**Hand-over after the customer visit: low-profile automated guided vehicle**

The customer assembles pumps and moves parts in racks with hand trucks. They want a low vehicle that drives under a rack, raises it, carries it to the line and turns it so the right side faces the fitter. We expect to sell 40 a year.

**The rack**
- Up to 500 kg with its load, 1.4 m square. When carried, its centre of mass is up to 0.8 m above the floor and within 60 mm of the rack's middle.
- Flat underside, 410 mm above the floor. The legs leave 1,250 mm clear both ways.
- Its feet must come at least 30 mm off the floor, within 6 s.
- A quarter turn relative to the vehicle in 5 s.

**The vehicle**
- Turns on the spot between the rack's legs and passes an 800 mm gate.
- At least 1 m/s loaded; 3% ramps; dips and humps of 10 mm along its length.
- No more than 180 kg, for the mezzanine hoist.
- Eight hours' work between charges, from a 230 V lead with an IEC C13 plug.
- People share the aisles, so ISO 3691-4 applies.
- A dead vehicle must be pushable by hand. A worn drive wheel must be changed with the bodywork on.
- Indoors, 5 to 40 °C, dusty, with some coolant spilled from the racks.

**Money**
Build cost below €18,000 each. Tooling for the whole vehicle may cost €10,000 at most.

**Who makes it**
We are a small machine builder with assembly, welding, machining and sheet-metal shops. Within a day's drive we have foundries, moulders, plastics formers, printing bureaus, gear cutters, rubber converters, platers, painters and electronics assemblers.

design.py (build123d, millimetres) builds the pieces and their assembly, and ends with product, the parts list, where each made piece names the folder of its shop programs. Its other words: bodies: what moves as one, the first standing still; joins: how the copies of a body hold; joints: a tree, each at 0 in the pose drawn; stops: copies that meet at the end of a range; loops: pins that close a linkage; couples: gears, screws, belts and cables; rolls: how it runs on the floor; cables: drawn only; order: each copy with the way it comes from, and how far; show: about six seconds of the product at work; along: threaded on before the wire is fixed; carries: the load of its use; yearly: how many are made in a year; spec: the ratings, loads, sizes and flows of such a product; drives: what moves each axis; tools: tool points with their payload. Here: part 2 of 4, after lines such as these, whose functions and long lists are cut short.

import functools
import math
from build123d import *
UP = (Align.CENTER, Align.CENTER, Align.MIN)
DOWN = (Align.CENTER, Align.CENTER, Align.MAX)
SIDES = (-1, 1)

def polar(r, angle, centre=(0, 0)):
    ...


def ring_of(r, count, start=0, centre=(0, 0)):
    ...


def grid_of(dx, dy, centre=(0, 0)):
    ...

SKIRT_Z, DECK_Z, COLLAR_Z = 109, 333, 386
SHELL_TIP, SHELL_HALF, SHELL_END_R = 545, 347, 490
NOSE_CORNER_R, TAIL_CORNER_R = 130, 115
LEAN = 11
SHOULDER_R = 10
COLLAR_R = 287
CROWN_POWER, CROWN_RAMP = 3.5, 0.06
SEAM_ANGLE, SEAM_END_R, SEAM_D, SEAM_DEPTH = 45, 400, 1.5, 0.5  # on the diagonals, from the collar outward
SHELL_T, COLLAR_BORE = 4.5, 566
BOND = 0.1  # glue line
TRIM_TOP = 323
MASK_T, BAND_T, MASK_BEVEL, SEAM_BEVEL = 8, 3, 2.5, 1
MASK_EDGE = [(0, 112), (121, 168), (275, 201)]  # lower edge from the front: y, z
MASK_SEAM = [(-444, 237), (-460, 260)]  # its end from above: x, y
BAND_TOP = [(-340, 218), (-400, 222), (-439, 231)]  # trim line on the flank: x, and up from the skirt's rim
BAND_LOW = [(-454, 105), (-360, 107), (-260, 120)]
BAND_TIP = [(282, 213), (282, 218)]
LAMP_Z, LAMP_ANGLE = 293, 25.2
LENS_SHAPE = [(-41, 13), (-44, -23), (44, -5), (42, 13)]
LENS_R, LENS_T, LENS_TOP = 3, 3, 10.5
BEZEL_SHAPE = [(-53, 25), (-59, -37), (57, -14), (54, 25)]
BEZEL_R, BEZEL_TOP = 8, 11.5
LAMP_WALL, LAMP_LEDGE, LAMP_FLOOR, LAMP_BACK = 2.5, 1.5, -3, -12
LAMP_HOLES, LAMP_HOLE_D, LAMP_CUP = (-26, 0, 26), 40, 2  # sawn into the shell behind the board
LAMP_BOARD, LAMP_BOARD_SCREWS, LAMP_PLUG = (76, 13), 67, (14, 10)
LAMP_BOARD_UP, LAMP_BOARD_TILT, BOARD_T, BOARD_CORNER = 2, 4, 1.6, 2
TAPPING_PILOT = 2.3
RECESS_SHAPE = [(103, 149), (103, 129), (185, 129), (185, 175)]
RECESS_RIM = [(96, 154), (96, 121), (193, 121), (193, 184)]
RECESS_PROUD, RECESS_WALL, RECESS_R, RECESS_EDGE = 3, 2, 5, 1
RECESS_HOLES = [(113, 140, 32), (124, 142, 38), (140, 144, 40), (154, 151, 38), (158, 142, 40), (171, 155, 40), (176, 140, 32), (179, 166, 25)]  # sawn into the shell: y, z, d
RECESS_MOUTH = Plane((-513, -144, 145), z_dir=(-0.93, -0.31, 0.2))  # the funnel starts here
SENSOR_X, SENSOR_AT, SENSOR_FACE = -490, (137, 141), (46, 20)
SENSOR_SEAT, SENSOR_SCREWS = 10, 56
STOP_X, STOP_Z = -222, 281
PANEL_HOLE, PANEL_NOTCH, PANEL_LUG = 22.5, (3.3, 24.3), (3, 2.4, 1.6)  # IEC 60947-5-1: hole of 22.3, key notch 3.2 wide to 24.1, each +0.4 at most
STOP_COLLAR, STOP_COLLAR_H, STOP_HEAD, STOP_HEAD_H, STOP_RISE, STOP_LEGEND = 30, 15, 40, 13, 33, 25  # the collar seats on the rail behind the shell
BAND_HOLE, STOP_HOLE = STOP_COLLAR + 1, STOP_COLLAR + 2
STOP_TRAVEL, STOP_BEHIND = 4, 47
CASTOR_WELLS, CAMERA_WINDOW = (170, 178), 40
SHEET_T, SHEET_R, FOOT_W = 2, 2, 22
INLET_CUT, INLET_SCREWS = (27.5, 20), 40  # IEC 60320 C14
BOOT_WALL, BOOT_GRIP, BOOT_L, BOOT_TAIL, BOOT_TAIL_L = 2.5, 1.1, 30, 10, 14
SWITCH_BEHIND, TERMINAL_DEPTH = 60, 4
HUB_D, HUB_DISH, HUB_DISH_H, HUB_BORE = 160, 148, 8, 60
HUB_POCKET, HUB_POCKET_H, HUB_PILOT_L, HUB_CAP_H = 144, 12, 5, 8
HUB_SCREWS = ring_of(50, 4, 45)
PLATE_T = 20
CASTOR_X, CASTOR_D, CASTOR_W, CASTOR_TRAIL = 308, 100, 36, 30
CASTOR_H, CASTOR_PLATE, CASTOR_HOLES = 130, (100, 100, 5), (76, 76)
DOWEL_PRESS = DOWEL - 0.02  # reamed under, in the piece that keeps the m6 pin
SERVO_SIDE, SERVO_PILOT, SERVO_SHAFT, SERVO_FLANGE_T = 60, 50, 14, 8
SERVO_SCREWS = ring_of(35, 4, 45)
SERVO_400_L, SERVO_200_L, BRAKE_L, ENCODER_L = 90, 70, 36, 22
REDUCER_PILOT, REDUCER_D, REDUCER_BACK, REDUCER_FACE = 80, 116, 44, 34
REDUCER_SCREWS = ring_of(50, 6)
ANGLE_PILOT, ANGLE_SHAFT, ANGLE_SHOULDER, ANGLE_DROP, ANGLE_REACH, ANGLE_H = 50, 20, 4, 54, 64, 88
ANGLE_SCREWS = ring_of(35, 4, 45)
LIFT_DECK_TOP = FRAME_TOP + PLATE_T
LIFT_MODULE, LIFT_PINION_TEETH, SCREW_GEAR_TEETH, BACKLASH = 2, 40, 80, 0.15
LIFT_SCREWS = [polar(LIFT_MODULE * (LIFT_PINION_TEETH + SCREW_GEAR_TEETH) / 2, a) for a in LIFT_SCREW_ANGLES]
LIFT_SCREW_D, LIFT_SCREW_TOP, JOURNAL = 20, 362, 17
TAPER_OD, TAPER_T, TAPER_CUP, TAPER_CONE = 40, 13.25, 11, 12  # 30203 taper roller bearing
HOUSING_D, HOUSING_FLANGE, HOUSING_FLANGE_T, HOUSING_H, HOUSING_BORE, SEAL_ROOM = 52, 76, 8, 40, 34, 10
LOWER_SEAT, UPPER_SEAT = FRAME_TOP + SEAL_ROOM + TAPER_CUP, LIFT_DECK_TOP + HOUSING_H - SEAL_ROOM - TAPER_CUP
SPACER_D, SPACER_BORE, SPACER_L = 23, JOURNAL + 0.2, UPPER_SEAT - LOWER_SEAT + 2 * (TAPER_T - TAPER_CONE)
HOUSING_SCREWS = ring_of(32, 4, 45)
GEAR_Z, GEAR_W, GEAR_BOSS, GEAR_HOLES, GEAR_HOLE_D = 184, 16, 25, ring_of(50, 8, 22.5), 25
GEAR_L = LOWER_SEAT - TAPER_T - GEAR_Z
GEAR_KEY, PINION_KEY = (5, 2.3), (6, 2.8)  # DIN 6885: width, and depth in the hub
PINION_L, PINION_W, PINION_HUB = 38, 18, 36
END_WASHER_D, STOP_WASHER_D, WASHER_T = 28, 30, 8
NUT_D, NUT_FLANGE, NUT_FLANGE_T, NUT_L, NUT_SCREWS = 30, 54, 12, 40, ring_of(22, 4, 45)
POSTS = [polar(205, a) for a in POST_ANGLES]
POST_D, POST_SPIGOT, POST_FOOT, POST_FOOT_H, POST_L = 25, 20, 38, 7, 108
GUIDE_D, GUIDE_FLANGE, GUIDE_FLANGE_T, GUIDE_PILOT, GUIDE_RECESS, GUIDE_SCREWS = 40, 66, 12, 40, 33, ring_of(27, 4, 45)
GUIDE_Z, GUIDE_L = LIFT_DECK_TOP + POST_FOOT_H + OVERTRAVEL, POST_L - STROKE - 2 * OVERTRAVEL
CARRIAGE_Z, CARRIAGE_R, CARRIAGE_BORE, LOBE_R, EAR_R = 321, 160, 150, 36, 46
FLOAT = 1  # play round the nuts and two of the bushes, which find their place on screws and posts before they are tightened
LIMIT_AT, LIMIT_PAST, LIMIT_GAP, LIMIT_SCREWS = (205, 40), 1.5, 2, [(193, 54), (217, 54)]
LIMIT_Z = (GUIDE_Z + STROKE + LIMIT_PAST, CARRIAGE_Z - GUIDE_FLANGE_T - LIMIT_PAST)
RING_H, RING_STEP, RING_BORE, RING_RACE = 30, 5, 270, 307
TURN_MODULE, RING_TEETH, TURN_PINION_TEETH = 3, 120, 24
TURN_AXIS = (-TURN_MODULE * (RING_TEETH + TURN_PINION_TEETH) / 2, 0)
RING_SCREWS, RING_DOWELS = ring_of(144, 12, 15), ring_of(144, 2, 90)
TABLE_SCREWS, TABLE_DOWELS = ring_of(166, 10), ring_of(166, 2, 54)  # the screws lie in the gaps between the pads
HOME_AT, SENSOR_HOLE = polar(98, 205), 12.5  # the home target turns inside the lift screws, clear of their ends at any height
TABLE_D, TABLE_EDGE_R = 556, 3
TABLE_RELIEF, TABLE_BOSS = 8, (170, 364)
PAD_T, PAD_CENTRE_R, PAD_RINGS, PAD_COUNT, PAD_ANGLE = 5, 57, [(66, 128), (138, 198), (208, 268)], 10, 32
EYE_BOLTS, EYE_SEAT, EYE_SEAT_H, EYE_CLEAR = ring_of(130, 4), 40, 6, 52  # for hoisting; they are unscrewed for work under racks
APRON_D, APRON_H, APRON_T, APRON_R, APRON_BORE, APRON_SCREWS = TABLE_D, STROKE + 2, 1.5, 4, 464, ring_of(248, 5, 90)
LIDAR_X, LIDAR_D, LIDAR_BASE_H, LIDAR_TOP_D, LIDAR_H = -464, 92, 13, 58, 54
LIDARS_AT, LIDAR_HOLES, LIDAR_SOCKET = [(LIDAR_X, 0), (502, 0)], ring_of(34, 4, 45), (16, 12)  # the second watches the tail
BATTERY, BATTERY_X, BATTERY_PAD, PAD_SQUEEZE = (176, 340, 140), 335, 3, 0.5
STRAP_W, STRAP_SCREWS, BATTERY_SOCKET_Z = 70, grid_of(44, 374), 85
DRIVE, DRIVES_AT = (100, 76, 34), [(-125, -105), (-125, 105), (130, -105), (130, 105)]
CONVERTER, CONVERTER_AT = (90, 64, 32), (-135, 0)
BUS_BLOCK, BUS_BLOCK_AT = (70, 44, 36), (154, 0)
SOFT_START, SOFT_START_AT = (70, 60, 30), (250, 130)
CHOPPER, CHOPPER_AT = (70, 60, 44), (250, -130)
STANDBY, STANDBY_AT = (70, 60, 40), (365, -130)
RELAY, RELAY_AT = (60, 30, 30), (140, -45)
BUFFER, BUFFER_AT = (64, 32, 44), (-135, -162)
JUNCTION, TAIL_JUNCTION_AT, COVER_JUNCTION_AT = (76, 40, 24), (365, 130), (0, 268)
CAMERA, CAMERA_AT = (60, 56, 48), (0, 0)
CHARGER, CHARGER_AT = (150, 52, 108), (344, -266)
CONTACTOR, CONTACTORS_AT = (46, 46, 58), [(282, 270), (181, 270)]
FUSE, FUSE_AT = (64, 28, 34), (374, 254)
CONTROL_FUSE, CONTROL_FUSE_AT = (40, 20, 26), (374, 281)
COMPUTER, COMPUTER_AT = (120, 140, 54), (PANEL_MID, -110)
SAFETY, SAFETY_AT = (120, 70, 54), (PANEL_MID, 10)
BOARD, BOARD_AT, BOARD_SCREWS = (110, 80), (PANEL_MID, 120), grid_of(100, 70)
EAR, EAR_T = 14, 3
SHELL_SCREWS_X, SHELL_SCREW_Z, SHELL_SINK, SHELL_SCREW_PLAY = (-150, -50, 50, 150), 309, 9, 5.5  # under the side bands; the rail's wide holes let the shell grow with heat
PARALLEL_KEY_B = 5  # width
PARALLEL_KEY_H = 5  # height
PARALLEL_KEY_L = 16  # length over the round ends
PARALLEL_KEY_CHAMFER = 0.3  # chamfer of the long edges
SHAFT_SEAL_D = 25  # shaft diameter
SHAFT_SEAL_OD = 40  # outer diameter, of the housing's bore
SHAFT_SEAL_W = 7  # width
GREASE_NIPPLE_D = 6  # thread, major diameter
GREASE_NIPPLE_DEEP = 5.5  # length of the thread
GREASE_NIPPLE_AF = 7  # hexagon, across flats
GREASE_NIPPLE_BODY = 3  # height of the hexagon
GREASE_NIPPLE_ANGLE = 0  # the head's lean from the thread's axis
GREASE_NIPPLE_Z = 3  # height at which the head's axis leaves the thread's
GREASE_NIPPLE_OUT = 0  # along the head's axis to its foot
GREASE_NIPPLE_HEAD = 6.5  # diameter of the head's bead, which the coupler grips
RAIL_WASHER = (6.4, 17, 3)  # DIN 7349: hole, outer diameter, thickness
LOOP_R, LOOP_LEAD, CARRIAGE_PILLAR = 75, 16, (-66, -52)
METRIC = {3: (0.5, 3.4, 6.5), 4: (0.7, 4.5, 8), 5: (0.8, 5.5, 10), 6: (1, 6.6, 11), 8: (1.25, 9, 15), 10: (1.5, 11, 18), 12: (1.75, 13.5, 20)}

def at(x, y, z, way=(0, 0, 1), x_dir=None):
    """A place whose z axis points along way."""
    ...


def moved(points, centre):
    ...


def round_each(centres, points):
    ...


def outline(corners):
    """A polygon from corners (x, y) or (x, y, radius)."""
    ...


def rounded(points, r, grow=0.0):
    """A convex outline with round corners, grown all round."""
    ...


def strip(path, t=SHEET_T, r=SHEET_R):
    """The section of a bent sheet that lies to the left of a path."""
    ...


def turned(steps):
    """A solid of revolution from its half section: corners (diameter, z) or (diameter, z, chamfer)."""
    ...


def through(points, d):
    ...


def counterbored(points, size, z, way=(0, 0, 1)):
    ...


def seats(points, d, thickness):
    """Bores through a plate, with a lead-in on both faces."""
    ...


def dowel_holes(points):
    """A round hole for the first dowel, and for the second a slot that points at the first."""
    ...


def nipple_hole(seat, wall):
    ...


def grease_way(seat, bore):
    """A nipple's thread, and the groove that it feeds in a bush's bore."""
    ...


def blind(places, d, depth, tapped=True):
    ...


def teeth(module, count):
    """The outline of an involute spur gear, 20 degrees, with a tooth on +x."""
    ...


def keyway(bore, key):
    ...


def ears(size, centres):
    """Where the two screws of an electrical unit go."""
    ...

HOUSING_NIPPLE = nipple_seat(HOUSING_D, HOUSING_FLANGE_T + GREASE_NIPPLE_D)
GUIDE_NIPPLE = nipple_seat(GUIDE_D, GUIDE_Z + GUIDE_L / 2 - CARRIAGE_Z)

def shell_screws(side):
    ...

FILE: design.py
def make_bearing_housing():
    """Each end takes a bearing and, flush with the end, its seal; the nipple fills the room between them, and what is too much leaves under the upper seal's lip."""
    fit, low, high, lower, upper = HOUSING_D - 0.02, -PLATE_T, HOUSING_H, LOWER_SEAT - LIFT_DECK_TOP, UPPER_SEAT - LIFT_DECK_TOP
    with BuildPart() as housing:
        add(turned([(TAPER_OD, low, 1), (fit, low, 1), (fit, 0), (HOUSING_FLANGE, 0), (HOUSING_FLANGE, HOUSING_FLANGE_T, 0.5), (HOUSING_D, HOUSING_FLANGE_T),
                    (HOUSING_D, high, 1), (TAPER_OD, high, 1), (TAPER_OD, upper), (HOUSING_BORE, upper), (HOUSING_BORE, lower), (TAPER_OD, lower)]))
        through(HOUSING_SCREWS, METRIC[5][1])
        nipple_hole(HOUSING_NIPPLE, (HOUSING_D - HOUSING_BORE) / 2)
    return housing.part


def make_bearing_spacer():
    """Stands between the two cones, so that the gear's nut is drawn to 30 N m; it is faced to suit its housing, for 0.02 to 0.05 of end play."""
    with BuildPart() as spacer:
        add(turned([(SPACER_BORE, 0, 0.5), (SPACER_D, 0, 0.3), (SPACER_D, SPACER_L, 0.3), (SPACER_BORE, SPACER_L, 0.5)]))
    return spacer.part


def make_screw_gear():
    with BuildPart() as gear:
        extrude(teeth(LIFT_MODULE, SCREW_GEAR_TEETH), amount=GEAR_W)
        add(turned([(0, 0), (GEAR_BOSS, 0), (GEAR_BOSS, GEAR_L, 1), (0, GEAR_L)]))  # the lower seal runs on this boss
        seats([(0, 0)], JOURNAL, GEAR_L)
        keyway(JOURNAL, GEAR_KEY)
        through(GEAR_HOLES, GEAR_HOLE_D)
    return gear.part


def pinion(module, count):
    with BuildPart() as gear:
        extrude(Plane.XY.offset(PINION_L - PINION_W) * teeth(module, count), amount=PINION_W)
        Cylinder(PINION_HUB / 2, PINION_L, align=UP)
        seats([(0, 0)], ANGLE_SHAFT, PINION_L)
        keyway(ANGLE_SHAFT, PINION_KEY)
    return gear.part


def make_lift_pinion():
    return pinion(LIFT_MODULE, LIFT_PINION_TEETH)


def make_turn_pinion():
    return pinion(TURN_MODULE, TURN_PINION_TEETH)


def thick_washer(d, size):
    with BuildPart() as washer:
        Cylinder(d / 2, WASHER_T, align=UP)
        through([(0, 0)], METRIC[size][1])
    return washer.part


def make_end_washer():
    """Holds a pinion on its shaft or a guide post in the deck."""
    return thick_washer(END_WASHER_D, 8)


def make_stop_washer():
    """The lift's upper stop: each bears a third of the stalled drive's 22 kN."""
    return thick_washer(STOP_WASHER_D, 10)


POST_SLIDE, POST_FIT, POST_TOP, POST_BOTTOM = POST_D - 0.1, POST_SPIGOT - 0.02, POST_FOOT_H + POST_L, 1 - PLATE_T
POST_THREADS = ((POST_TOP, 10, 18), (POST_BOTTOM, 8, 20))


def make_guide_post():
    """Its foot is the lift's lower stop, the washer on its top the upper one."""
    with BuildPart() as post:
        add(turned([(0, POST_BOTTOM), (POST_FIT, POST_BOTTOM, 1), (POST_FIT, 0), (POST_FOOT, 0), (POST_FOOT, POST_FOOT_H, 1), (POST_SLIDE, POST_FOOT_H), (POST_SLIDE, POST_TOP, 1), (0, POST_TOP)]))
        for z, size, depth in POST_THREADS:
            blind([at(0, 0, z, (0, 0, z))], size, depth)
    return post.part


def make_guide_bush():
    low, fit = GUIDE_Z - CARRIAGE_Z, GUIDE_PILOT - 0.02
    stop = low + GUIDE_L
    with BuildPart() as bush:
        add(turned([(POST_D, low, 1), (GUIDE_D, low, 0.5), (GUIDE_D, -GUIDE_FLANGE_T), (GUIDE_FLANGE, -GUIDE_FLANGE_T, 0.5), (GUIDE_FLANGE, 0), (fit, 0), (fit, 5, 0.8),
                    (GUIDE_RECESS, 5), (GUIDE_RECESS, stop), (POST_D, stop, 0.5)]))
        through(GUIDE_SCREWS, 5)
        grease_way(GUIDE_NIPPLE, POST_D)
    return bush.part


def make_limit_bracket():
    with BuildPart() as bracket:
        extrude(Plane.YZ * strip([(0, LIMIT_Z[1] + 11 - LIFT_DECK_TOP), (0, 0), (FOOT_W, 0)]), amount=20, both=True)
        through([(x - LIMIT_AT[0], y - LIMIT_AT[1]) for x, y in LIMIT_SCREWS], METRIC[5][1])
        with Locations(*[at(0, 0, z - LIFT_DECK_TOP, (0, 1, 0)) for z in LIMIT_Z]):
            Cylinder(SENSOR_HOLE / 2, 10, mode=Mode.SUBTRACT)
    return bracket.part


CARRIAGE_SEATS = [(LIFT_SCREWS, NUT_D + FLOAT), (POSTS[:1], GUIDE_PILOT), (POSTS[1:], GUIDE_PILOT + FLOAT), ([TURN_AXIS], ANGLE_PILOT)]
CARRIAGE_SCREWS = round_each(LIFT_SCREWS, NUT_SCREWS) + round_each(POSTS, GUIDE_SCREWS)


def make_carriage():
    with BuildPart() as carriage:
        with BuildSketch() as shape:
            Circle(CARRIAGE_R)
            for end, r in [(p, LOBE_R) for p in POSTS] + [(TURN_AXIS, EAR_R)]:
                SlotCenterPoint((end[0] / 2, end[1] / 2), end, 2 * r)
            fillet([v for v in shape.vertices() if abs(math.hypot(v.X, v.Y) - CARRIAGE_R) < 0.1], 20)
        extrude(amount=PLATE_T)
        through([(0, 0)], CARRIAGE_BORE)
        for points, d in CARRIAGE_SEATS:
            seats(points, d, PLATE_T)
        counterbored(CARRIAGE_SCREWS, 5, PLATE_T)
        counterbored(moved(ANGLE_SCREWS, TURN_AXIS), 6, PLATE_T)
        through([CARRIAGE_PILLAR], 5)
        through(RING_SCREWS, 6)
        dowel_holes(RING_DOWELS)
        through([HOME_AT], SENSOR_HOLE)
    return carriage.part


def make_load_plate():
    inner, outer = TABLE_BOSS
    with BuildPart() as plate:
        add(turned([(0, TABLE_RELIEF), (inner, TABLE_RELIEF), (inner, 0), (outer, 0), (outer, TABLE_RELIEF), (TABLE_D, TABLE_RELIEF), (TABLE_D, PLATE_T), (0, PLATE_T)]))
        fillet(plate.edges().group_by(Axis.Z)[-1], TABLE_EDGE_R)
        with Locations(*[(x, y, PLATE_T) for x, y in EYE_BOLTS]):
            CounterBoreHole(5, EYE_SEAT / 2, EYE_SEAT_H)
        counterbored(TABLE_SCREWS, 6, PLATE_T)
        dowel_holes(TABLE_DOWELS)
        through([HOME_AT], 8)
        through(APRON_SCREWS, 5)
    return plate.part


def make_apron():
    """Hangs under the load plate and fills the collar over the whole stroke, flush with the plate's rim for the wiper, so that no finger gets under the plate."""
    r, high = APRON_D / 2, APRON_H - APRON_T
    with BuildPart() as apron:
        revolve(Plane.XZ * strip([(APRON_BORE / 2, -APRON_T), (r, -APRON_T), (r, high)], APRON_T, APRON_R), Axis.Z)
        through(APRON_SCREWS, METRIC[5][1])
    return apron.part


def pad(ring, eye_angle=None):
    """A rubber sector about +x, notched where an eye bolt stands beside it."""
    inner, outer = PAD_RINGS[ring]
    with BuildPart() as sector:
        with BuildSketch():
            Circle(outer)
            Circle(inner, mode=Mode.SUBTRACT)
            Polygon((0, 0), polar(2 * outer, -PAD_ANGLE / 2), polar(2 * outer, PAD_ANGLE / 2), align=None, mode=Mode.INTERSECT)
            if eye_angle is not None:
                with Locations(polar(EYE_BOLTS[0][0], eye_angle)):
                    Circle(EYE_CLEAR / 2, mode=Mode.SUBTRACT)
        extrude(amount=PAD_T)
    return sector.part


def make_centre_pad():
    with BuildPart() as disc:
        Cylinder(PAD_CENTRE_R, PAD_T, align=UP)
    return disc.part


def make_inner_pad():
    return pad(0)


def make_inner_corner_pad():
    return pad(0, -180 / PAD_COUNT)


def make_inner_notched_pad():
    return pad(0, 0)


def make_middle_pad():
    return pad(1)


def make_middle_corner_pad():
    return pad(1, -180 / PAD_COUNT)


def make_middle_notched_pad():
    return pad(1, 0)


def make_outer_pad():
    return pad(2)


def circuit_board(size, screws):
    with BuildPart() as board:
        with BuildSketch():
            RectangleRounded(*size, BOARD_CORNER)
        extrude(amount=BOARD_T)
        through(screws, 3.2)
    return board.part


def make_lamp_board():
    return circuit_board(LAMP_BOARD, [(s * LAMP_BOARD_SCREWS / 2, 0) for s in SIDES])


def make_interface_board():
    return circuit_board(BOARD, BOARD_SCREWS)


# ---------------------------------------------------------------- shell and trim

def plan(tip, half, end_r, corner_rs, inset=0.0):
    """Edges of a plan with straight flanks, a great arc at each end and round corners."""
    ends = []
    for way, r in zip(SIDES, corner_rs):
        hub = way * (tip - end_r)
        angle = math.degrees(math.asin((half - r) / (end_r - r)))
        start = 90 - 90 * way
        corners = [polar(end_r - r, start + s * angle, (hub, 0)) for s in SIDES]
        ends.append([CenterArc(corners[0], r - inset, start - 90, 90 - angle, mode=Mode.PRIVATE).edge(),
                     CenterArc((hub, 0), end_r - inset, start - angle, 2 * angle, mode=Mode.PRIVATE).edge(),
                     CenterArc(corners[1], r - inset, start + angle, 90 - angle, mode=Mode.PRIVATE).edge()])
    nose, tail = ends
    return [*nose, Edge.make_line(nose[2] @ 1, tail[0] @ 0), *tail, Edge.make_line(tail[2] @ 1, nose[0] @ 0)]


def skirt_inset(z, out=0.0):
    return (z - SKIRT_Z) * math.tan(math.radians(LEAN)) - out / math.cos(math.radians(LEAN))


@functools.cache
def shell_plan(inset):
    with BuildLine():
        return plan(SHELL_TIP, SHELL_HALF, SHELL_END_R, (NOSE_CORNER_R, TAIL_CORNER_R), inset)


@functools.cache
def skirt(out, low=SKIRT_Z - 20, high=DECK_Z + 20):
    """The solid within the leaning skirt, grown by out."""
    return Solid.make_loft([Pos(0, 0, z) * Wire(shell_plan(skirt_inset(z, out))) for z in (low, high)], ruled=True)


@functools.cache
def crown(wall, top):
    """The sweep from the shoulder to the collar, or the room under it."""
    def point(edge, along, u):
        foot = edge @ along
        at = foot.normalized() * (COLLAR_R + (foot.length - COLLAR_R) * u)
        rise = (1 - CROWN_RAMP) * max(1 - u, 0) ** CROWN_POWER + CROWN_RAMP * (1 - u)
        return Vector(at.X, at.Y, DECK_Z + (COLLAR_Z - DECK_Z) * rise)

    def inside(edge, along, u):
        across = point(edge, min(along + 0.001, 1), u) - point(edge, max(along - 0.001, 0), u)
        return point(edge, along, u) - across.cross(point(edge, along, u - 0.001) - point(edge, along, u)).normalized() * wall

    edges, sections = shell_plan(skirt_inset(DECK_Z) + SHOULDER_R), []
    steps = [1 - k / 12 for k in range(14)]
    for u in steps:
        rows = [[inside(edge, k / 12, u) for k in range(13)] for edge in edges]
        if u in (steps[0], steps[-1]):
            level = DECK_Z - wall if u == 1 else point(edges[0], 0, u).Z - wall / 2
            rows = [[Vector(p.X, p.Y, level) for p in row] for row in rows]
        sections.append(Wire([Edge.make_spline([*row[:-1], after[0]]) for row, after in zip(rows, rows[1:] + rows[:1])]))
    return Solid.make_loft(sections).split(Plane.XY.offset(top), Keep.BOTTOM)


@functools.cache
def shell_body(wall=0.0, low=SKIRT_Z, top=COLLAR_Z):
    with BuildPart() as body:
        add(skirt(-wall, low, DECK_Z - wall))
        fillet(body.edges().group_by(Axis.Z)[-1], SHOULDER_R - wall)
        add(crown(wall, top))
    return body.part


def flank(x, z, side, out=0.0):
    """The plane of a flank, with its origin at x, z and its normal pointing out."""
    lean = math.radians(LEAN)
    return Plane((x, side * (SHELL_HALF - skirt_inset(z, out)), z), (-side, 0, 0), (0, side * math.cos(lean), math.sin(lean)))


def nose_plane(angle, z):
    """The plane that touches the shell's nose, or one of its corners, at an angle round it."""
    centre, r = (SHELL_END_R - SHELL_TIP, 0), SHELL_END_R
    span = math.degrees(math.asin((SHELL_HALF - NOSE_CORNER_R) / (r - NOSE_CORNER_R)))
    if abs(angle - 180) > span:
        centre, r = polar(r - NOSE_CORNER_R, 180 + math.copysign(span, angle - 180), centre), NOSE_CORNER_R
    x, y = polar(r - skirt_inset(z), angle, centre)
    out = Vector(*polar(math.cos(math.radians(LEAN)), angle), math.sin(math.radians(LEAN)))
    return Plane((x, y, z), (*polar(1, angle + 90), 0), out)


def lamp_plane(side=-1):
    return nose_plane(180 - side * LAMP_ANGLE, LAMP_Z)


def lamp_board_seat(side):
    return Location((0, LAMP_BOARD_UP, LAMP_FLOOR), (0, 0, -side * LAMP_BOARD_TILT))


def from_front(points, r, grow=0.0, side=-1, x=-SHELL_TIP - 30):
    """An outline given in y and z, on a plane across the nose."""
    return Plane.YZ.offset(x) * rounded([(side * y, z) for y, z in points], r, grow)


def shell_holes():
    """Places on the shell's face, and diameters, of the holes for stop buttons, headlights and sensor recesses."""
    bearing = lambda y, z: 180 - math.degrees(math.asin(y / (SHELL_END_R - skirt_inset(z))))
    return [hole for side in SIDES for hole in [
        (flank(STOP_X, STOP_Z, side).location, STOP_HOLE),
        *[(lamp_plane(side).location * lamp_board_seat(side) * Pos(x, 0, -LAMP_FLOOR), LAMP_HOLE_D) for x in LAMP_HOLES],
        *[(nose_plane(bearing(side * y, z), z).location, d) for y, z, d in RECESS_HOLES]]]

def crown_seams(count=13):
    """The four seams, along the middle of the ball that cuts them; each runs out at its ends."""
    start, end = (Vector(polar(r, SEAM_ANGLE)) for r in (COLLAR_R + 1, SEAM_END_R))
    hits = [max(crown(0, COLLAR_Z).find_intersection_points(Axis(start + (end - start) * (k / (count - 1)), (0, 0, 1))), key=lambda hit: hit[0].Z) for k in range(count)]
    depths = [-SEAM_DEPTH, *[SEAM_DEPTH] * (count - 2), -SEAM_DEPTH]
    points = [point + normal * (SEAM_D / 2 - depth) for (point, normal), depth in zip(hits, depths)]
    return [Edge.make_spline([Vector(a * p.X, b * p.Y, p.Z) for p in points]) for a in SIDES for b in SIDES]


def make_shell():
    with BuildPart() as shell:
        add(shell_body())
        add(shell_body(SHELL_T, SKIRT_Z - 5, COLLAR_Z + 5), mode=Mode.SUBTRACT)
        add([place * Cylinder(d / 2, 50, mode=Mode.PRIVATE) for place, d in shell_holes()], mode=Mode.SUBTRACT)
        with Locations((0, 0, COLLAR_Z)):
            Cylinder(COLLAR_BORE / 2, 20, mode=Mode.SUBTRACT)
        with Locations(*shell_screws(-1), *shell_screws(1)):
            CounterSinkHole(METRIC[4][1] / 2, SHELL_SINK / 2, 2 * SHELL_T, 90)
        for path in crown_seams():
            with BuildSketch(Plane(path @ 0, z_dir=path % 0)):
                Circle(SEAM_D / 2)
            sweep(path=path, mode=Mode.SUBTRACT)
    return shell.part


@functools.cache
def make_left_mask():
    with BuildPart() as mask:
        with BuildSketch(Plane.YZ.offset(-SHELL_TIP - 30)):
            with BuildLine():
                edge = ThreePointArc(*[(-y - BOND, z) for y, z in MASK_EDGE])
                Polyline(edge @ 1, ((edge @ 1).X, TRIM_TOP), (-BOND, TRIM_TOP), edge @ 0)
            make_face()
        extrude(amount=200)
        add(skirt(MASK_T), mode=Mode.INTERSECT)
        (x0, y0), (x1, y1) = MASK_SEAM
        split(bisect_by=Plane((x0, -y0, 0), z_dir=(y0 - y1, x0 - x1, 0)), keep=Keep.TOP)
        add(skirt(BOND), mode=Mode.SUBTRACT)
        front = lambda: mask.faces().filter_by(GeomType.CONE).sort_by_distance((-1000, -300, 300))[0]
        chamfer(front().edges().sort_by(Axis.Z)[-1], MASK_BEVEL)
        chamfer(front().edges().sort_by(Axis.Y)[0], SEAM_BEVEL)
        extrude(lamp_plane().offset(-10) * rounded(LENS_SHAPE, LENS_R, LAMP_WALL + 0.3), amount=30, mode=Mode.SUBTRACT)
    return mask.part


def make_right_mask():
    with BuildPart() as mask:
        add(mirror(make_left_mask(), Plane.XZ, mode=Mode.PRIVATE))
    return mask.part


def band_outline():
    with BuildSketch(mode=Mode.PRIVATE) as shape:
        with BuildLine():
            ThreePointArc(*BAND_LOW)
            Polyline(BAND_LOW[-1], *BAND_TIP, BAND_TOP[0])
            ThreePointArc(*BAND_TOP)
            Line(BAND_TOP[-1], BAND_LOW[0])
        make_face()
    return shape.sketch


@functools.cache
def make_left_band():
    """Built on its flank: z = 0 is the shell's face."""
    local = flank(0, SKIRT_Z, -1).location.inverse()
    with BuildPart() as band:
        extrude(Plane.XY.offset(10) * band_outline(), amount=130, dir=(0, 0, -1))
        add(local * skirt(BOND + BAND_T), mode=Mode.INTERSECT)
        add(local * skirt(BOND), mode=Mode.SUBTRACT)
        with Locations(local * flank(STOP_X, STOP_Z, -1).location):
            Cylinder(BAND_HOLE / 2, 20, mode=Mode.SUBTRACT)
    return band.part


def make_right_band():
    with BuildPart() as band:
        add(mirror(make_left_band(), Plane.YZ, mode=Mode.PRIVATE))
    return band.part


@functools.cache
def make_left_bezel():
    """Headlight housing, built on the lamp's plane."""
    local, seat = lamp_plane().location.inverse(), Plane(lamp_board_seat(-1))
    board = [grid_of(*LAMP_BOARD)[k] for k in (0, 2, 3, 1)]
    with BuildPart() as bezel:
        extrude(rounded(BEZEL_SHAPE, BEZEL_R), amount=BEZEL_TOP, dir=(0, 0, 1))
        fillet(bezel.edges().group_by(Axis.Z)[-1], 2)
        add(local * skirt(MASK_T + BOND), mode=Mode.SUBTRACT)
        with BuildPart():  # the cup that sinks into the mask
            extrude(Plane.XY.offset(-5) * rounded(LENS_SHAPE, LENS_R, LAMP_WALL), amount=LENS_TOP + 5, dir=(0, 0, 1))
            add(local * skirt(3 * BOND), mode=Mode.SUBTRACT)
        extrude(seat.offset(LAMP_BACK - LAMP_FLOOR) * rounded(board, BOARD_CORNER, 0.4 + LAMP_WALL), amount=LAMP_CUP - LAMP_BACK, dir=(0, 0, 1))
        extrude(Plane.XY.offset(LENS_TOP - LENS_T) * rounded(LENS_SHAPE, LENS_R, 0.2), amount=10, dir=(0, 0, 1), mode=Mode.SUBTRACT)
        extrude(Plane.XY.offset(LAMP_CUP) * rounded(LENS_SHAPE, LENS_R, -LAMP_LEDGE), amount=20, dir=(0, 0, 1), mode=Mode.SUBTRACT)
        extrude(seat * rounded(board, BOARD_CORNER, 0.4), amount=20, dir=(0, 0, 1), mode=Mode.SUBTRACT)
        with Locations(lamp_board_seat(-1)):
            Box(*LAMP_PLUG, 30, mode=Mode.SUBTRACT)
            with GridLocations(LAMP_BOARD_SCREWS, 0, 2, 1):
                Cylinder(TAPPING_PILOT / 2, 30, mode=Mode.SUBTRACT)
    return bezel.part


def make_right_bezel():
    with BuildPart() as bezel:
        add(mirror(make_left_bezel(), Plane.YZ, mode=Mode.PRIVATE))
    return bezel.part


def make_lens():
    with BuildPart() as lens:
        extrude(rounded(LENS_SHAPE, LENS_R), amount=LENS_T, dir=(0, 0, 1))
    return lens.part


@functools.cache
def make_left_recess():
    """A funnel in the skirt, with an obstacle sensor behind its throat."""
    y, z = SENSOR_AT
    throat = grid_of(SENSOR_FACE[0] + 0.6, SENSOR_FACE[1] + 0.6, SENSOR_AT)
    throat = [throat[k] for k in (1, 0, 2, 3)]
    with BuildPart() as recess:
        extrude(from_front(RECESS_RIM, 7), amount=120, dir=(1, 0, 0))
        add(skirt(RECESS_PROUD), mode=Mode.INTERSECT)
        add(skirt(BOND), mode=Mode.SUBTRACT)
        fillet([edge for face in recess.faces().sort_by(SortBy.AREA)[-2:] for edge in face.edges()], RECESS_EDGE)
        with BuildPart():
            extrude(from_front(RECESS_SHAPE, RECESS_R, RECESS_WALL, x=SENSOR_X + SENSOR_SEAT), amount=80, dir=(-1, 0, 0))
            add(skirt(RECESS_PROUD / 2), mode=Mode.INTERSECT)
        mouth = extrude(from_front(RECESS_SHAPE, RECESS_R), amount=120, dir=(1, 0, 0), mode=Mode.PRIVATE).split(RECESS_MOUTH, Keep.TOP)
        add(mouth, mode=Mode.SUBTRACT)
        fillet(recess.faces().filter_by(GeomType.CONE).sort_by_distance((-1000, -300, 300))[0].inner_wires()[0].edges(), RECESS_EDGE)
        loft([max(mouth.faces().filter_by(RECESS_MOUTH), key=lambda f: f.area), from_front(throat, 2, x=SENSOR_X).face()], ruled=True, mode=Mode.SUBTRACT)
        extrude(from_front(throat, 2, x=SENSOR_X), amount=20, dir=(1, 0, 0), mode=Mode.SUBTRACT)
        with Locations(Plane((SENSOR_X + SENSOR_SEAT, -y, z), (0, 1, 0), (1, 0, 0))):
            with GridLocations(SENSOR_SCREWS, 0, 2, 1):
                Cylinder(TAPPING_PILOT / 2, SENSOR_SEAT - 1, align=DOWN, mode=Mode.SUBTRACT)
    return recess.part


def make_right_recess():
    with BuildPart() as recess:
        add(mirror(make_left_recess(), Plane.XZ, mode=Mode.PRIVATE))
    return recess.part


# ---------------------------------------------------------------- bought units

def tapped_in(points, d, z, depth):
    """Threaded holes of a bought unit, from z over a signed depth."""
    with Locations(*[(x, y, z + depth / 2) for x, y in points]):
        Cylinder(d / 2, abs(depth), mode=Mode.SUBTRACT)


def threads(points, d, z, depth):
    return [{"male": False, "d": d, "pitch": METRIC[d][0], "from": [x, y, z], "to": [x, y, z + depth]} for x, y in points]


def servo_case(length):
    """60 mm flange on z = 0, the body behind it, the power socket toward +y."""
    with BuildPart() as case:
        with BuildSketch():
            RectangleRounded(SERVO_SIDE, SERVO_SIDE, 4)
        extrude(amount=-length)
        with BuildSketch(Plane.XY.offset(-SERVO_FLANGE_T)):
            with GridLocations(SERVO_SIDE, SERVO_SIDE, 2, 2):
                RectangleRounded(22, 22, 5)
        extrude(amount=-length, mode=Mode.SUBTRACT)
        Cylinder(SERVO_PILOT / 2 - 0.02, 3, align=UP)
        through(SERVO_SCREWS, METRIC[5][1])
        with Locations((0, 0, -14)):
            Cylinder(26, length - 22, align=DOWN, mode=Mode.SUBTRACT)
        through([(0, 0)], SERVO_SHAFT + 0.1)
        with Locations((0, SERVO_SIDE / 2 + 5, 14 - length)):
            Box(20, 10, 18)
    return case.part


def servo_stator(length):
    with BuildPart() as stator:
        add(turned([(33, -16), (52, -16, 3), (52, 10 - length, 3), (33, 10 - length)]))
    return stator.part


def servo_rotor(length):
    end = -length - BRAKE_L - 12
    with BuildPart() as rotor:
        add(turned([(0, 30), (SERVO_SHAFT, 30, 1), (SERVO_SHAFT, -20), (32, -20), (32, 14 - length), (SERVO_SHAFT, 14 - length), (SERVO_SHAFT, -length + 1),
                    (8, -length + 1), (8, end), (0, end)]))
    return rotor.part


def make_servo_brake():
    with BuildPart() as brake:
        add(turned([(8.2, 0), (58, 0), (58, -8), (55, -8), (55, -12), (58, -12), (58, -BRAKE_L, 1), (8.2, -BRAKE_L)]))
    return brake.part


def make_servo_encoder():
    with BuildPart() as encoder:
        add(turned([(8.2, 0), (52, 0), (52, -ENCODER_L, 3), (0, -ENCODER_L), (0, -14), (8.2, -14)]))
        with Locations((0, 29, -10)):
            Box(16, 12, 14)
    return encoder.part


def motor_socket(plane):
    """The pilot recess, screw holes and input room behind a gearbox's motor face."""
    with Locations(plane):
        Cylinder(SERVO_PILOT / 2, 4, align=UP, mode=Mode.SUBTRACT)
        Cylinder(16, 44, align=UP, mode=Mode.SUBTRACT)
        tapped_in(SERVO_SCREWS, 5, 0, 12)


def make_reducer_case():
    """Planetary wheel gearbox; z = 0 seats on the arm's outer face."""
    with BuildPart() as case:
        with BuildSketch(Plane.XY.offset(-REDUCER_BACK)):
            Rectangle(62, 62)
            Circle(REDUCER_PILOT / 2 - 0.5, mode=Mode.INTERSECT)
        extrude(amount=REDUCER_BACK - PLATE_T + 1)
        add(turned([(0, -PLATE_T), (REDUCER_PILOT - 0.02, -PLATE_T, 0.4), (REDUCER_PILOT - 0.02, 0), (REDUCER_D, 0), (REDUCER_D, 18, 2), (70, 18), (70, -8), (0, -8)]))
        motor_socket(Plane.XY.offset(-REDUCER_BACK))
        tapped_in(REDUCER_SCREWS, 6, 0, 14)
    return case.part


def make_reducer_output():
    top = REDUCER_FACE + HUB_PILOT_L
    with BuildPart() as output:
        add(turned([(0, -6.5), (69.9, -6.5), (69.9, 20), (124, 20), (124, REDUCER_FACE, 1), (HUB_BORE - 0.02, REDUCER_FACE), (HUB_BORE - 0.02, top, 0.5), (0, top)]))
        tapped_in(HUB_SCREWS, 10, REDUCER_FACE, -14)
    return output.part


def make_wheel_cap():
    """Rubber-covered end cap; its closed face lies on z = 0, flush with the hub's dish."""
    with BuildPart() as cap:
        add(turned([(0, 0), (HUB_BORE, 0, 0.5), (HUB_BORE, -HUB_CAP_H, 0.8), (HUB_BORE - 5, -HUB_CAP_H), (HUB_BORE - 5, -2), (0, -2)]))
    return cap.part


def make_reducer_input():
    """Clamp hub and sun wheel; z = 0 is the motor's face."""
    with BuildPart() as hub:
        add(turned([(SERVO_SHAFT, 5, 0.5), (30, 5), (30, 32), (16, 32), (16, 37.2), (0, 37.2), (0, 31), (SERVO_SHAFT, 31)]))
    return hub.part


ANGLE_INPUT = Plane((ANGLE_REACH, 0, -ANGLE_DROP), (0, 0, 1), (-1, 0, 0))


def make_angle_case():
    """Right-angle gearbox; z = 0 is the output flange, the motor lies along +x."""
    with BuildPart() as case:
        with Locations((0, 0, -18)):
            Box(76, 76, ANGLE_H - 18, align=DOWN)
        chamfer(case.edges().filter_by(Axis.Z), 6)
        Cylinder(41, 18, align=DOWN)
        Cylinder(ANGLE_PILOT / 2 - 0.01, 3, align=UP)
        with Locations(ANGLE_INPUT):
            Box(62, 62, 30, align=UP)
        motor_socket(ANGLE_INPUT)
        add(turned([(0, 3), (25.1, 3), (25.1, -40), (56, -40), (56, -70), (0, -70)]), mode=Mode.SUBTRACT)
        tapped_in(ANGLE_SCREWS, 6, 0, -15)
    return case.part


def make_angle_output():
    end = ANGLE_SHOULDER + PINION_L - 2
    with BuildPart() as shaft:
        add(turned([(0, -68), (53, -68), (53, -42), (25, -42), (25, ANGLE_SHOULDER), (ANGLE_SHAFT - 0.02, ANGLE_SHOULDER), (ANGLE_SHAFT - 0.02, end, 1), (0, end)]))
        with BuildSketch(Plane.YZ):  # its key
            with Locations((0, (ANGLE_SHOULDER + end) / 2)):
                SlotOverall(28, PINION_KEY[0] - 0.02, rotation=90)
        extrude(amount=ANGLE_SHAFT / 2 + PINION_KEY[1] - 0.3)
        tapped_in([(0, 0)], 8, end, -19)
    return shaft.part


SCREW_COLLAR_Z, SCREW_END = UPPER_SEAT + TAPER_T, GEAR_Z - 10
GEAR_KEY_SEAT = at(JOURNAL / 2 - 3, 0, GEAR_Z + 3 + PARALLEL_KEY_L / 2, (1, 0, 0), (0, 0, 1))


def make_parallel_key_key():
    with BuildPart() as key:
        with BuildSketch():
            SlotOverall(PARALLEL_KEY_L, PARALLEL_KEY_B)
        extrude(amount=PARALLEL_KEY_H)
        chamfer(key.faces().sort_by(Axis.Z)[0].edges() + key.faces().sort_by(Axis.Z)[-1].edges(), PARALLEL_KEY_CHAMFER)
    return key.part


def make_lift_screw():
    """Tr20x4, whirled, with a ground collar for the upper seal and a journal for two 30203 bearings, a key and an M12 nut; z is the height above the floor."""
    with BuildPart() as screw:
        add(turned([(0, SCREW_END), (12, SCREW_END, 1), (12, GEAR_Z + 1), (JOURNAL, GEAR_Z + 1, 0.5), (JOURNAL, SCREW_COLLAR_Z), (SHAFT_SEAL_D, SCREW_COLLAR_Z, 1),
                    (SHAFT_SEAL_D, SCREW_COLLAR_Z + 10), (LIFT_SCREW_D - 0.1, SCREW_COLLAR_Z + 10), (LIFT_SCREW_D - 0.1, LIFT_SCREW_TOP, 2), (0, LIFT_SCREW_TOP)]))
        with BuildSketch(Plane(GEAR_KEY_SEAT)):
            SlotOverall(PARALLEL_KEY_L, PARALLEL_KEY_B)
        extrude(amount=PARALLEL_KEY_H, mode=Mode.SUBTRACT)
    return screw.part


def make_lift_nut():
    with BuildPart() as nut:
        add(turned([(LIFT_SCREW_D, -NUT_L, 1), (NUT_D, -NUT_L, 1), (NUT_D, -NUT_FLANGE_T), (NUT_FLANGE, -NUT_FLANGE_T), (NUT_FLANGE, 0), (NUT_D - 0.04, 0), (NUT_D - 0.04, 5, 1), (LIFT_SCREW_D, 5)]))
        tapped_in(NUT_SCREWS, 5, 0, -NUT_FLANGE_T)
    return nut.part


def make_bearing_cup():
    with BuildPart() as cup:
        add(turned([(31, 0), (TAPER_OD, 0, 1), (TAPER_OD, TAPER_CUP), (36, TAPER_CUP)]))
    return cup.part


def make_bearing_cone():
    """The inner ring with its cage of rollers."""
    with BuildPart() as cone:
        add(turned([(JOURNAL, TAPER_T - TAPER_CONE), (31.4, TAPER_T - TAPER_CONE), (35.8, TAPER_CUP), (27, TAPER_CUP), (27, TAPER_T), (JOURNAL, TAPER_T, 1)]))
    return cone.part


def make_shaft_seal_seal():
    r, h, w = SHAFT_SEAL_D / 2, (SHAFT_SEAL_OD - SHAFT_SEAL_D) / 2, SHAFT_SEAL_W  # h is the room between shaft and housing
    ring = [(0.93, 0), (1, 0.1), (1, 0.9), (0.93, 1), (0.76, 1), (0.72, 0.95), (0.72, 0.28)]
    # the lip touches the shaft at 0.72 of the width: steep (45 deg) on the oil side, shallow (25 deg) on the air side
    lip = [(0.3, 0.28), (0.25, 0.42), (0.3, 0.56), (0.3, 0.76), (0.36, 0.8), (0.36, 0.88), (0.3, 0.95), (0.23, 0.95), (0, 0.72), (0.205, 0.28), (0.22, 0)]
    with BuildPart() as seal:
        with BuildSketch(Plane.XZ):
            with BuildLine():
                Polyline(*[(r + a * h, b * w) for a, b in ring], *[(r + a * w, b * w) for a, b in lip], close=True)
            make_face()
            with Locations((r + 0.34 * w, 0.66 * w)):
                Circle(0.07 * w)  # the garter spring, in its groove, a little to the air side of the edge
        revolve(axis=Axis.Z)
    return seal.part


def make_grease_nipple_nipple():
    lean = math.radians(GREASE_NIPPLE_ANGLE)
    along = (math.sin(lean), 0, math.cos(lean))
    with BuildPart() as nipple:
        Cylinder(GREASE_NIPPLE_D / 2, GREASE_NIPPLE_DEEP, align=(Align.CENTER, Align.CENTER, Align.MAX))
        chamfer(nipple.edges().group_by(Axis.Z)[0], 0.6)
        with BuildSketch():
            RegularPolygon(GREASE_NIPPLE_AF / 2, 6, major_radius=False, rotation=30)  # a flat faces +x
        extrude(amount=GREASE_NIPPLE_BODY)
        with BuildSketch(Plane(origin=(0, 0, GREASE_NIPPLE_Z), x_dir=(along[2], 0, -along[0]), z_dir=(0, -1, 0))):  # half the head
            f = GREASE_NIPPLE_OUT
            Polygon((0, 0), (3, 0), (3, f), (2.45, f + 1.4), (2.45, f + 2.8), (GREASE_NIPPLE_HEAD / 2, f + 3.8), (GREASE_NIPPLE_HEAD / 2, f + 4.9), (1.6, f + 7.5), (0, f + 7.5), align=None)
        revolve(axis=Axis((0, 0, GREASE_NIPPLE_Z), along))
        with Locations(Plane(origin=(0, 0, GREASE_NIPPLE_Z), x_dir=(along[2], 0, -along[0]), z_dir=along).offset(GREASE_NIPPLE_OUT + 7.5)):
            Cylinder(1, 1, mode=Mode.SUBTRACT)
            with Locations((0, 0, -0.9)):
                Sphere(0.9)  # the ball that closes it
        with Locations((0, 0, -GREASE_NIPPLE_DEEP)):
            Cylinder(1.25, GREASE_NIPPLE_DEEP + GREASE_NIPPLE_Z, align=(Align.CENTER, Align.CENTER, Align.MIN), mode=Mode.SUBTRACT)
    return nipple.part


def make_inner_ring():
    with BuildPart() as ring:
        add(turned([(RING_BORE, 0, 1), (RING_RACE - 0.1, 0, 1), (RING_RACE - 0.1, RING_H - RING_STEP), (RING_BORE, RING_H - RING_STEP, 1)]))
        with Locations((0, 0, RING_H / 2)):
            Torus(RING_RACE / 2, 3.9)  # the balls
        counterbored(RING_SCREWS, 6, RING_H - RING_STEP)
        through(RING_DOWELS, DOWEL_PRESS)
    return ring.part


def make_gear_ring():
    with BuildPart() as ring:
        extrude(Plane.XY.offset(RING_STEP) * teeth(TURN_MODULE, RING_TEETH), amount=RING_H - RING_STEP)
        through([(0, 0)], RING_RACE)
        with Locations((0, 0, RING_H / 2)):
            Torus(RING_RACE / 2, 4, mode=Mode.SUBTRACT)
        tapped_in(TABLE_SCREWS, 6, RING_H, -16)
        tapped_in(TABLE_DOWELS, DOWEL_PRESS, RING_H, -12)
    return ring.part


CASTOR_AXLE = at(-CASTOR_TRAIL, 0, CASTOR_D / 2 - CASTOR_H, (0, 1, 0))
CASTOR_RIM = [(80, -CASTOR_W / 2), (80, -6), (86, -6), (86, 6), (80, 6), (80, CASTOR_W / 2)]


def make_castor_plate():
    with BuildPart() as plate:
        with BuildSketch():
            RectangleRounded(*CASTOR_PLATE[:2], 8)
        extrude(amount=-CASTOR_PLATE[2])
        through(grid_of(*CASTOR_HOLES), METRIC[8][1])
        add(turned([(0, -1), (66, -1), (66, -12), (14, -12), (14, -22), (24, -22), (24, -24), (0, -24)]))
    return plate.part


def make_castor_fork():
    gap = CASTOR_W + 4
    with BuildPart() as fork:
        extrude(Plane.XZ * outline([(32, -18), (-32, -18), (-CASTOR_TRAIL - 14, -94, 12), (-CASTOR_TRAIL + 16, -94, 14), (32, -34, 10)]), amount=gap / 2 + 4, both=True)
        with Locations((0, 0, -21.9)):
            Box(2 * CASTOR_D, gap, CASTOR_H, align=DOWN, mode=Mode.SUBTRACT)
        with Locations((0, 0, -12.1)):
            Cylinder(34, 6, align=DOWN)
        through([(0, 0)], 14.1)
        with Locations(CASTOR_AXLE):
            Cylinder(6, gap + 11)
    return fork.part


def make_castor_hub():
    with BuildPart() as hub:
        add(turned([(12.1, -19.9), (26, -19.9), (26, -12), (68, -12), (72, -CASTOR_W / 2), *CASTOR_RIM, (72, CASTOR_W / 2), (68, 12), (26, 12), (26, 19.9), (12.1, 19.9)]))
    return hub.part


def make_castor_tyre():
    with BuildPart() as tyre:
        add(turned([(CASTOR_D, -CASTOR_W / 2, 3), (CASTOR_D, CASTOR_W / 2, 3), *CASTOR_RIM[::-1]]))
    return tyre.part


def make_eye_bolt():
    """DIN 580 M10."""
    with BuildPart() as bolt:
        add(turned([(0, -17), (10, -17, 0.9), (10, 0), (25, 0), (25, 3.6), (6, 8), (0, 8)]))
        with Locations(at(0, 0, 22.5, (0, 1, 0))):
            Torus(17.5, 4.99)
    return bolt.part


def make_lidar_base():
    with BuildPart() as base:
        add(turned([(0, 0), (LIDAR_D, 0), (LIDAR_D, LIDAR_BASE_H, 2), (0, LIDAR_BASE_H)]))
        tapped_in(LIDAR_HOLES, 4, 0, 9)
    return base.part


def make_lidar_hood():
    foot = LIDAR_D - 6
    with BuildPart() as hood:
        Cone(foot / 2, LIDAR_TOP_D / 2, LIDAR_H - LIDAR_BASE_H, align=UP)
        for k in range(6):  # seams between the window's panes
            with BuildSketch(Plane.XZ.rotated((0, 0, 60 * k))):
                Polygon((foot / 2 - 0.6, 0), (foot / 2 + 1, 0), (LIDAR_TOP_D / 2 + 1, LIDAR_H - LIDAR_BASE_H), (LIDAR_TOP_D / 2 - 0.6, LIDAR_H - LIDAR_BASE_H), align=None)
            extrude(amount=0.5, both=True, mode=Mode.SUBTRACT)
        with Locations((0, 0, LIDAR_H - LIDAR_BASE_H)):
            Cylinder(LIDAR_SOCKET[0] / 2, LIDAR_SOCKET[1], align=UP)  # M12 socket
    return hood.part


def panel_lug():
    """Sits in the notch of a 22 mm hole, so that the control can't turn."""
    with Locations((0, 11.5, 0)):
        Box(*PANEL_LUG, align=DOWN)


def make_stop_body():
    with BuildPart() as body:
        add(turned([(0, -13), (22, -13), (22, 0), (STOP_COLLAR, 0), (STOP_COLLAR, STOP_COLLAR_H, 1), (18.2, STOP_COLLAR_H), (18.2, 0), (0, 0)]))
        panel_lug()
    return body.part


def make_stop_head():
    with BuildPart() as head:
        add(turned([(0, STOP_TRAVEL), (18, STOP_TRAVEL), (18, STOP_RISE - STOP_HEAD_H), (STOP_HEAD - 8, STOP_RISE - STOP_HEAD_H), (STOP_HEAD, STOP_RISE - STOP_HEAD_H + 5),
                    (STOP_HEAD, STOP_RISE, 2), (STOP_LEGEND, STOP_RISE), (STOP_LEGEND, STOP_RISE - 1), (0, STOP_RISE - 1)]))
        with BuildSketch(Plane.XY.offset(STOP_RISE)):  # arrows that show the way to turn
            for start in (0, 120, 240):
                SlotArc(CenterArc((0, 0), 15.3, start, 80), 2)
        extrude(amount=-0.7, mode=Mode.SUBTRACT)
    return head.part


def make_stop_legend():
    with BuildPart() as disc:
        with Locations((0, 0, STOP_RISE - 1)):
            Cylinder(STOP_LEGEND / 2, 1.2, align=UP)
    return disc.part


def make_panel_nut():
    with BuildPart() as nut:
        Cylinder(14.5, 6, align=DOWN)
        through([(0, 0)], 22)
        through(ring_of(14.5, 12), 2.8)
    return nut.part


def contact_block(width, height, depth, entry):
    with BuildPart() as block:
        with Locations((0, 0, -13)):
            Box(width, height, depth - 13, align=DOWN)
        fillet(block.edges().filter_by(Axis.Z), 2)
        with Locations((0, 0, TERMINAL_DEPTH - depth)):
            with GridLocations(width / 2, height - 12, 2, 2):
                Cylinder(entry / 2, TERMINAL_DEPTH, align=DOWN, mode=Mode.SUBTRACT)
    return block.part


def make_stop_contacts():
    return contact_block(30, 38, STOP_BEHIND, 6)


def make_switch_contacts():
    return contact_block(52, 50, SWITCH_BEHIND, 8)


def make_main_switch():
    with BuildPart() as switch:
        add(turned([(0, -13), (22, -13), (22, 0), (40, 0), (40, 8, 2), (0, 8)]))
        with Locations((0, 0, 8)):
            Box(36, 9, 10, align=UP)
        panel_lug()
    return switch.part


def make_start_button():
    with BuildPart() as button:
        add(turned([(0, -13), (22, -13), (22, 0), (29, 0), (29, 9, 1), (22, 9), (22, 11, 1), (0, 11)]))
        panel_lug()
    return button.part


def make_release_switch():
    """Key switch, its key drawn out."""
    with BuildPart() as switch:
        add(turned([(0, -13), (22, -13), (22, 0), (30, 0), (30, 9, 1.5), (19, 9), (19, 10, 0.6), (0, 10)]))
        with Locations((0, 0, 10)):
            Box(2, 8, 8, align=DOWN, mode=Mode.SUBTRACT)
        panel_lug()
    return switch.part


def make_sounder():
    with BuildPart() as sounder:
        add(turned([(0, -13), (22, -13), (22, 0), (30, 0), (30, 14, 3), (0, 14)]))
        with Locations(*[(x, y, 14) for x, y in [(0, 0), *ring_of(6, 6)]]):
            Cylinder(1.2, 3, align=DOWN, mode=Mode.SUBTRACT)
        panel_lug()
    return sounder.part


def make_inlet():
    w, h = INLET_CUT
    with BuildPart() as inlet:
        extrude(outline([(-27, 0, 4), (-15, -12, 2), (15, -12, 2), (27, 0, 4), (15, 12, 2), (-15, 12, 2)]), amount=3)
        with BuildSketch():
            RectangleRounded(30, 23, 2)
        extrude(amount=5)
        with BuildSketch():
            RectangleRounded(w - 0.4, h - 0.4, 2)
        extrude(amount=-16)
        extrude(Plane.XY.offset(5) * outline([(-12.3, -8.3), (12.3, -8.3), (12.3, 3.3), (7.3, 8.3), (-7.3, 8.3), (-12.3, 3.3)]), amount=-17, mode=Mode.SUBTRACT)
        with Locations((-7, -2, -16), (7, -2, -16), (0, 2, -16)):
            Box(2, 4, 19, align=UP)
            Box(0.8, 4.8, 8, align=DOWN)
        with Locations(*[(s * INLET_SCREWS / 2, 0, 3) for s in SIDES]):
            CounterSinkHole(1.7, 3.36, 3, 90)
    return inlet.part


def make_inlet_boot():
    """Is stretched over the inlet's body up to the wall, and covers its three tabs."""
    w, h = (size - 0.4 - BOOT_GRIP for size in INLET_CUT)
    with BuildPart() as boot:
        with BuildSketch():
            RectangleRounded(w + 2 * BOOT_WALL, h + 2 * BOOT_WALL, 2 + BOOT_WALL)
        extrude(amount=-BOOT_L - BOOT_WALL)
        Cylinder(BOOT_TAIL / 2 + BOOT_WALL, BOOT_L + BOOT_TAIL_L, align=DOWN)
        with BuildSketch():
            RectangleRounded(w, h, 2 - BOOT_GRIP / 2)
        extrude(amount=-BOOT_L, mode=Mode.SUBTRACT)
        through([(0, 0)], BOOT_TAIL)
    return boot.part


def make_nose_sensor():
    """Time-of-flight module; its flange's face lies on z = 0 and it looks along +z."""
    with BuildPart() as sensor:
        with BuildSketch():
            RectangleRounded(SENSOR_SCREWS + 8, SENSOR_FACE[1], 3)
        extrude(amount=-2)
        with BuildSketch(Plane.XY.offset(-10)):
            RectangleRounded(*SENSOR_FACE, 2)
        extrude(amount=10 + SENSOR_SEAT)
        through([(s * SENSOR_SCREWS / 2, 0) for s in SIDES], 3.2)
        with Locations((0, 0, SENSOR_SEAT)):
            Box(SENSOR_FACE[0] - 7, SENSOR_FACE[1] - 7, 1, align=DOWN, mode=Mode.SUBTRACT)
    return sensor.part


def make_sensor_window():
    with BuildPart() as window:
        with Locations((0, 0, SENSOR_SEAT - 1)):
            Box(SENSOR_FACE[0] - 7, SENSOR_FACE[1] - 7, 0.8, align=UP)
    return window.part


def make_proximity_switch():
    """M12 x 1, 50 long; it senses along +z from z = 0."""
    with BuildPart() as switch:
        add(turned([(0, 0), (12, 0, 0.5), (12, -50), (8, -50), (8, -56), (0, -56)]))
    return switch.part


def electrical_unit(size, fins=0, plugs=()):
    """A case with a screw ear at each end, cooling fins along its top, and plugs: (x, y, length, width) on its top."""
    length, width, height = size
    with BuildPart() as unit:
        with BuildSketch():
            RectangleRounded(length, width, 3)
        extrude(amount=height)
        if fins:
            with Locations((0, 0, height)):
                with GridLocations(0, 0.45 * width / fins, 1, fins):
                    Box(length, 0.25 * width / fins, 6, align=DOWN, mode=Mode.SUBTRACT)
        with BuildSketch():
            RectangleRounded(length + 2 * EAR, min(width - 8, 40), 4)
        extrude(amount=EAR_T)
        through(ears(size, [(0, 0)]), METRIC[4][1])
        for x, y, a, b in plugs:
            with Locations((x, y, height)):
                Box(a, b, PLUG_H, align=UP)
    return unit.part


PLUG_H = 8
MAINS_ENTRIES = [(-55, -18, 6.5), (-44, -18, 4)]  # the charger's mains and earth terminals lie at the foot of finger-proof glands
JUNCTION_PORTS, SAFETY_PORTS = (-28, -14, 0, 14, 28), (-44, -22, 0, 22, 44)


def make_servo_drive():
    return electrical_unit(DRIVE, 6, [(x, s * 28, 24, 12) for x in (-32, 0, 32) for s in SIDES])


def make_converter():
    return electrical_unit(CONVERTER, 5, [(s * 25, 23, 22, 12) for s in SIDES])


def make_bus_block():
    return electrical_unit(BUS_BLOCK, 0, [(x, s * 12, 12, 12) for x in (-24, -8, 8, 24) for s in SIDES])


def make_soft_start():
    return electrical_unit(SOFT_START, 5, [(-22, s * 22, 12, 12) for s in SIDES])


def make_brake_chopper():
    return electrical_unit(CHOPPER, 5, [(-22, 22, 16, 12), (-22, -22, 10, 10)])


def make_release_relay():
    return electrical_unit(RELAY, 0, [*[(x, s * 7, 10, 10) for x in (-22, -10) for s in SIDES], (22, 0, 10, 10)])


def make_buffer():
    return electrical_unit(BUFFER, 0, [(-20, 0, 12, 12)])


def make_standby_pack():
    return electrical_unit(STANDBY, 0, [(22, s * 15, 10, 10) for s in SIDES])


def make_junction_box():
    return electrical_unit(JUNCTION, 0, [(x, s * 11, 11, 11) for x in JUNCTION_PORTS for s in SIDES])


def make_charger():
    with BuildPart() as charger:
        add(electrical_unit(CHARGER, 5, [(x, -18, 22, 12) for x in (-50, 0, 50)]))
        for x, y, d in MAINS_ENTRIES:
            with Locations((x, y, CHARGER[2])):
                Cylinder(d / 2, PLUG_H, align=UP, mode=Mode.SUBTRACT)
    return charger.part


def make_contactor():
    return electrical_unit(CONTACTOR, 0, [(s * 13, 0, 12, 12) for s in SIDES] + [(0, -17, 10, 6)])


def make_fuse_holder():
    return electrical_unit(FUSE, 0, [(s * 22, 0, 12, 12) for s in SIDES])


def make_control_fuse():
    return electrical_unit(CONTROL_FUSE, 0, [(s * 12, 0, 8, 8) for s in SIDES])


def make_computer():
    return electrical_unit(COMPUTER, 10, [(x, 58, 18, 14) for x in (-40, -14, 14, 40)])


def make_safety_controller():
    return electrical_unit(SAFETY, 0, [(x, s * 24, 18, 10) for x in SAFETY_PORTS for s in SIDES])


def make_floor_camera():
    with BuildPart() as camera:
        add(electrical_unit(CAMERA, 0, [(0, 0, 14, 14)]))
        add(turned([(0, 0), (CAMERA_WINDOW - 2, 0), (CAMERA_WINDOW - 2, -10, 1), (16, -10), (16, -8), (0, -8)]))  # lens in its ring light
    return camera.part

def make_battery():
    with BuildPart() as battery:
        Box(*BATTERY, align=UP)
        fillet(battery.edges().filter_by(Axis.Z), 6)
        with Locations((0, 0, BATTERY[2] - 20)):
            Box(BATTERY[0], BATTERY[1], 1.5, mode=Mode.SUBTRACT)
            Box(BATTERY[0] - 2, BATTERY[1] - 12, 1.5)
        with Locations(*[(x, y * (BATTERY[1] / 2 + 5), BATTERY_SOCKET_Z) for x, y in ((58, 1), (-58, 1), (58, -1), (-58, -1))]):  # plus, minus, charge and data sockets
            Box(20, 10, 24)
    return battery.part


def make_earth_lug():
    with BuildPart() as lug:
        Cylinder(4.5, 1, align=UP)
        with Locations((10, 0, 0)):
            Box(14, 4.5, 1, align=UP)
        with Locations((13, 0, 0)):
            Box(8, 4.5, 4.5, align=UP)
        through([(0, 0)], 4.3)
    return lug.part


def hexagon(across_flats, z, height, mode=Mode.ADD):
    extrude(Plane.XY.offset(z) * outline(ring_of(across_flats / math.sqrt(3), 6)), amount=height, mode=mode)


def make_sensor_nut():
    with BuildPart() as nut:
        hexagon(15, 0, 2.5)
        through([(0, 0)], 12)
    return nut.part


def standoff(d, length, flats, stud, depth):
    pitch = METRIC[d][0]
    with BuildPart() as post:
        Cylinder(0.59 * flats, length, align=UP)
        chamfer(post.edges().filter_by(GeomType.CIRCLE), 0.08 * flats)  # turned ends, which cut the hexagon's corners
        with BuildSketch():
            RegularPolygon(flats / 2, 6, major_radius=False, rotation=30)
        extrude(amount=length, mode=Mode.INTERSECT)
        with Locations((0, 0, length)):
            Cylinder(d / 2, depth, align=DOWN, mode=Mode.SUBTRACT)  # female thread, at its major diameter
        Cylinder(d / 2 - 0.65 * pitch, 1.5 * pitch, align=DOWN)  # undercut
        with Locations((0, 0, -1.5 * pitch)):
            Cylinder(d / 2, stud - 1.5 * pitch, align=DOWN)  # stud
        chamfer(post.edges().group_by(Axis.Z)[0], 0.6 * pitch)
    return post.part


def make_rail_washer():
    hole, outside, thick = RAIL_WASHER
    with BuildPart() as washer:
        Cylinder(outside / 2, thick, align=UP)
        Hole(hole / 2)
    return washer.part
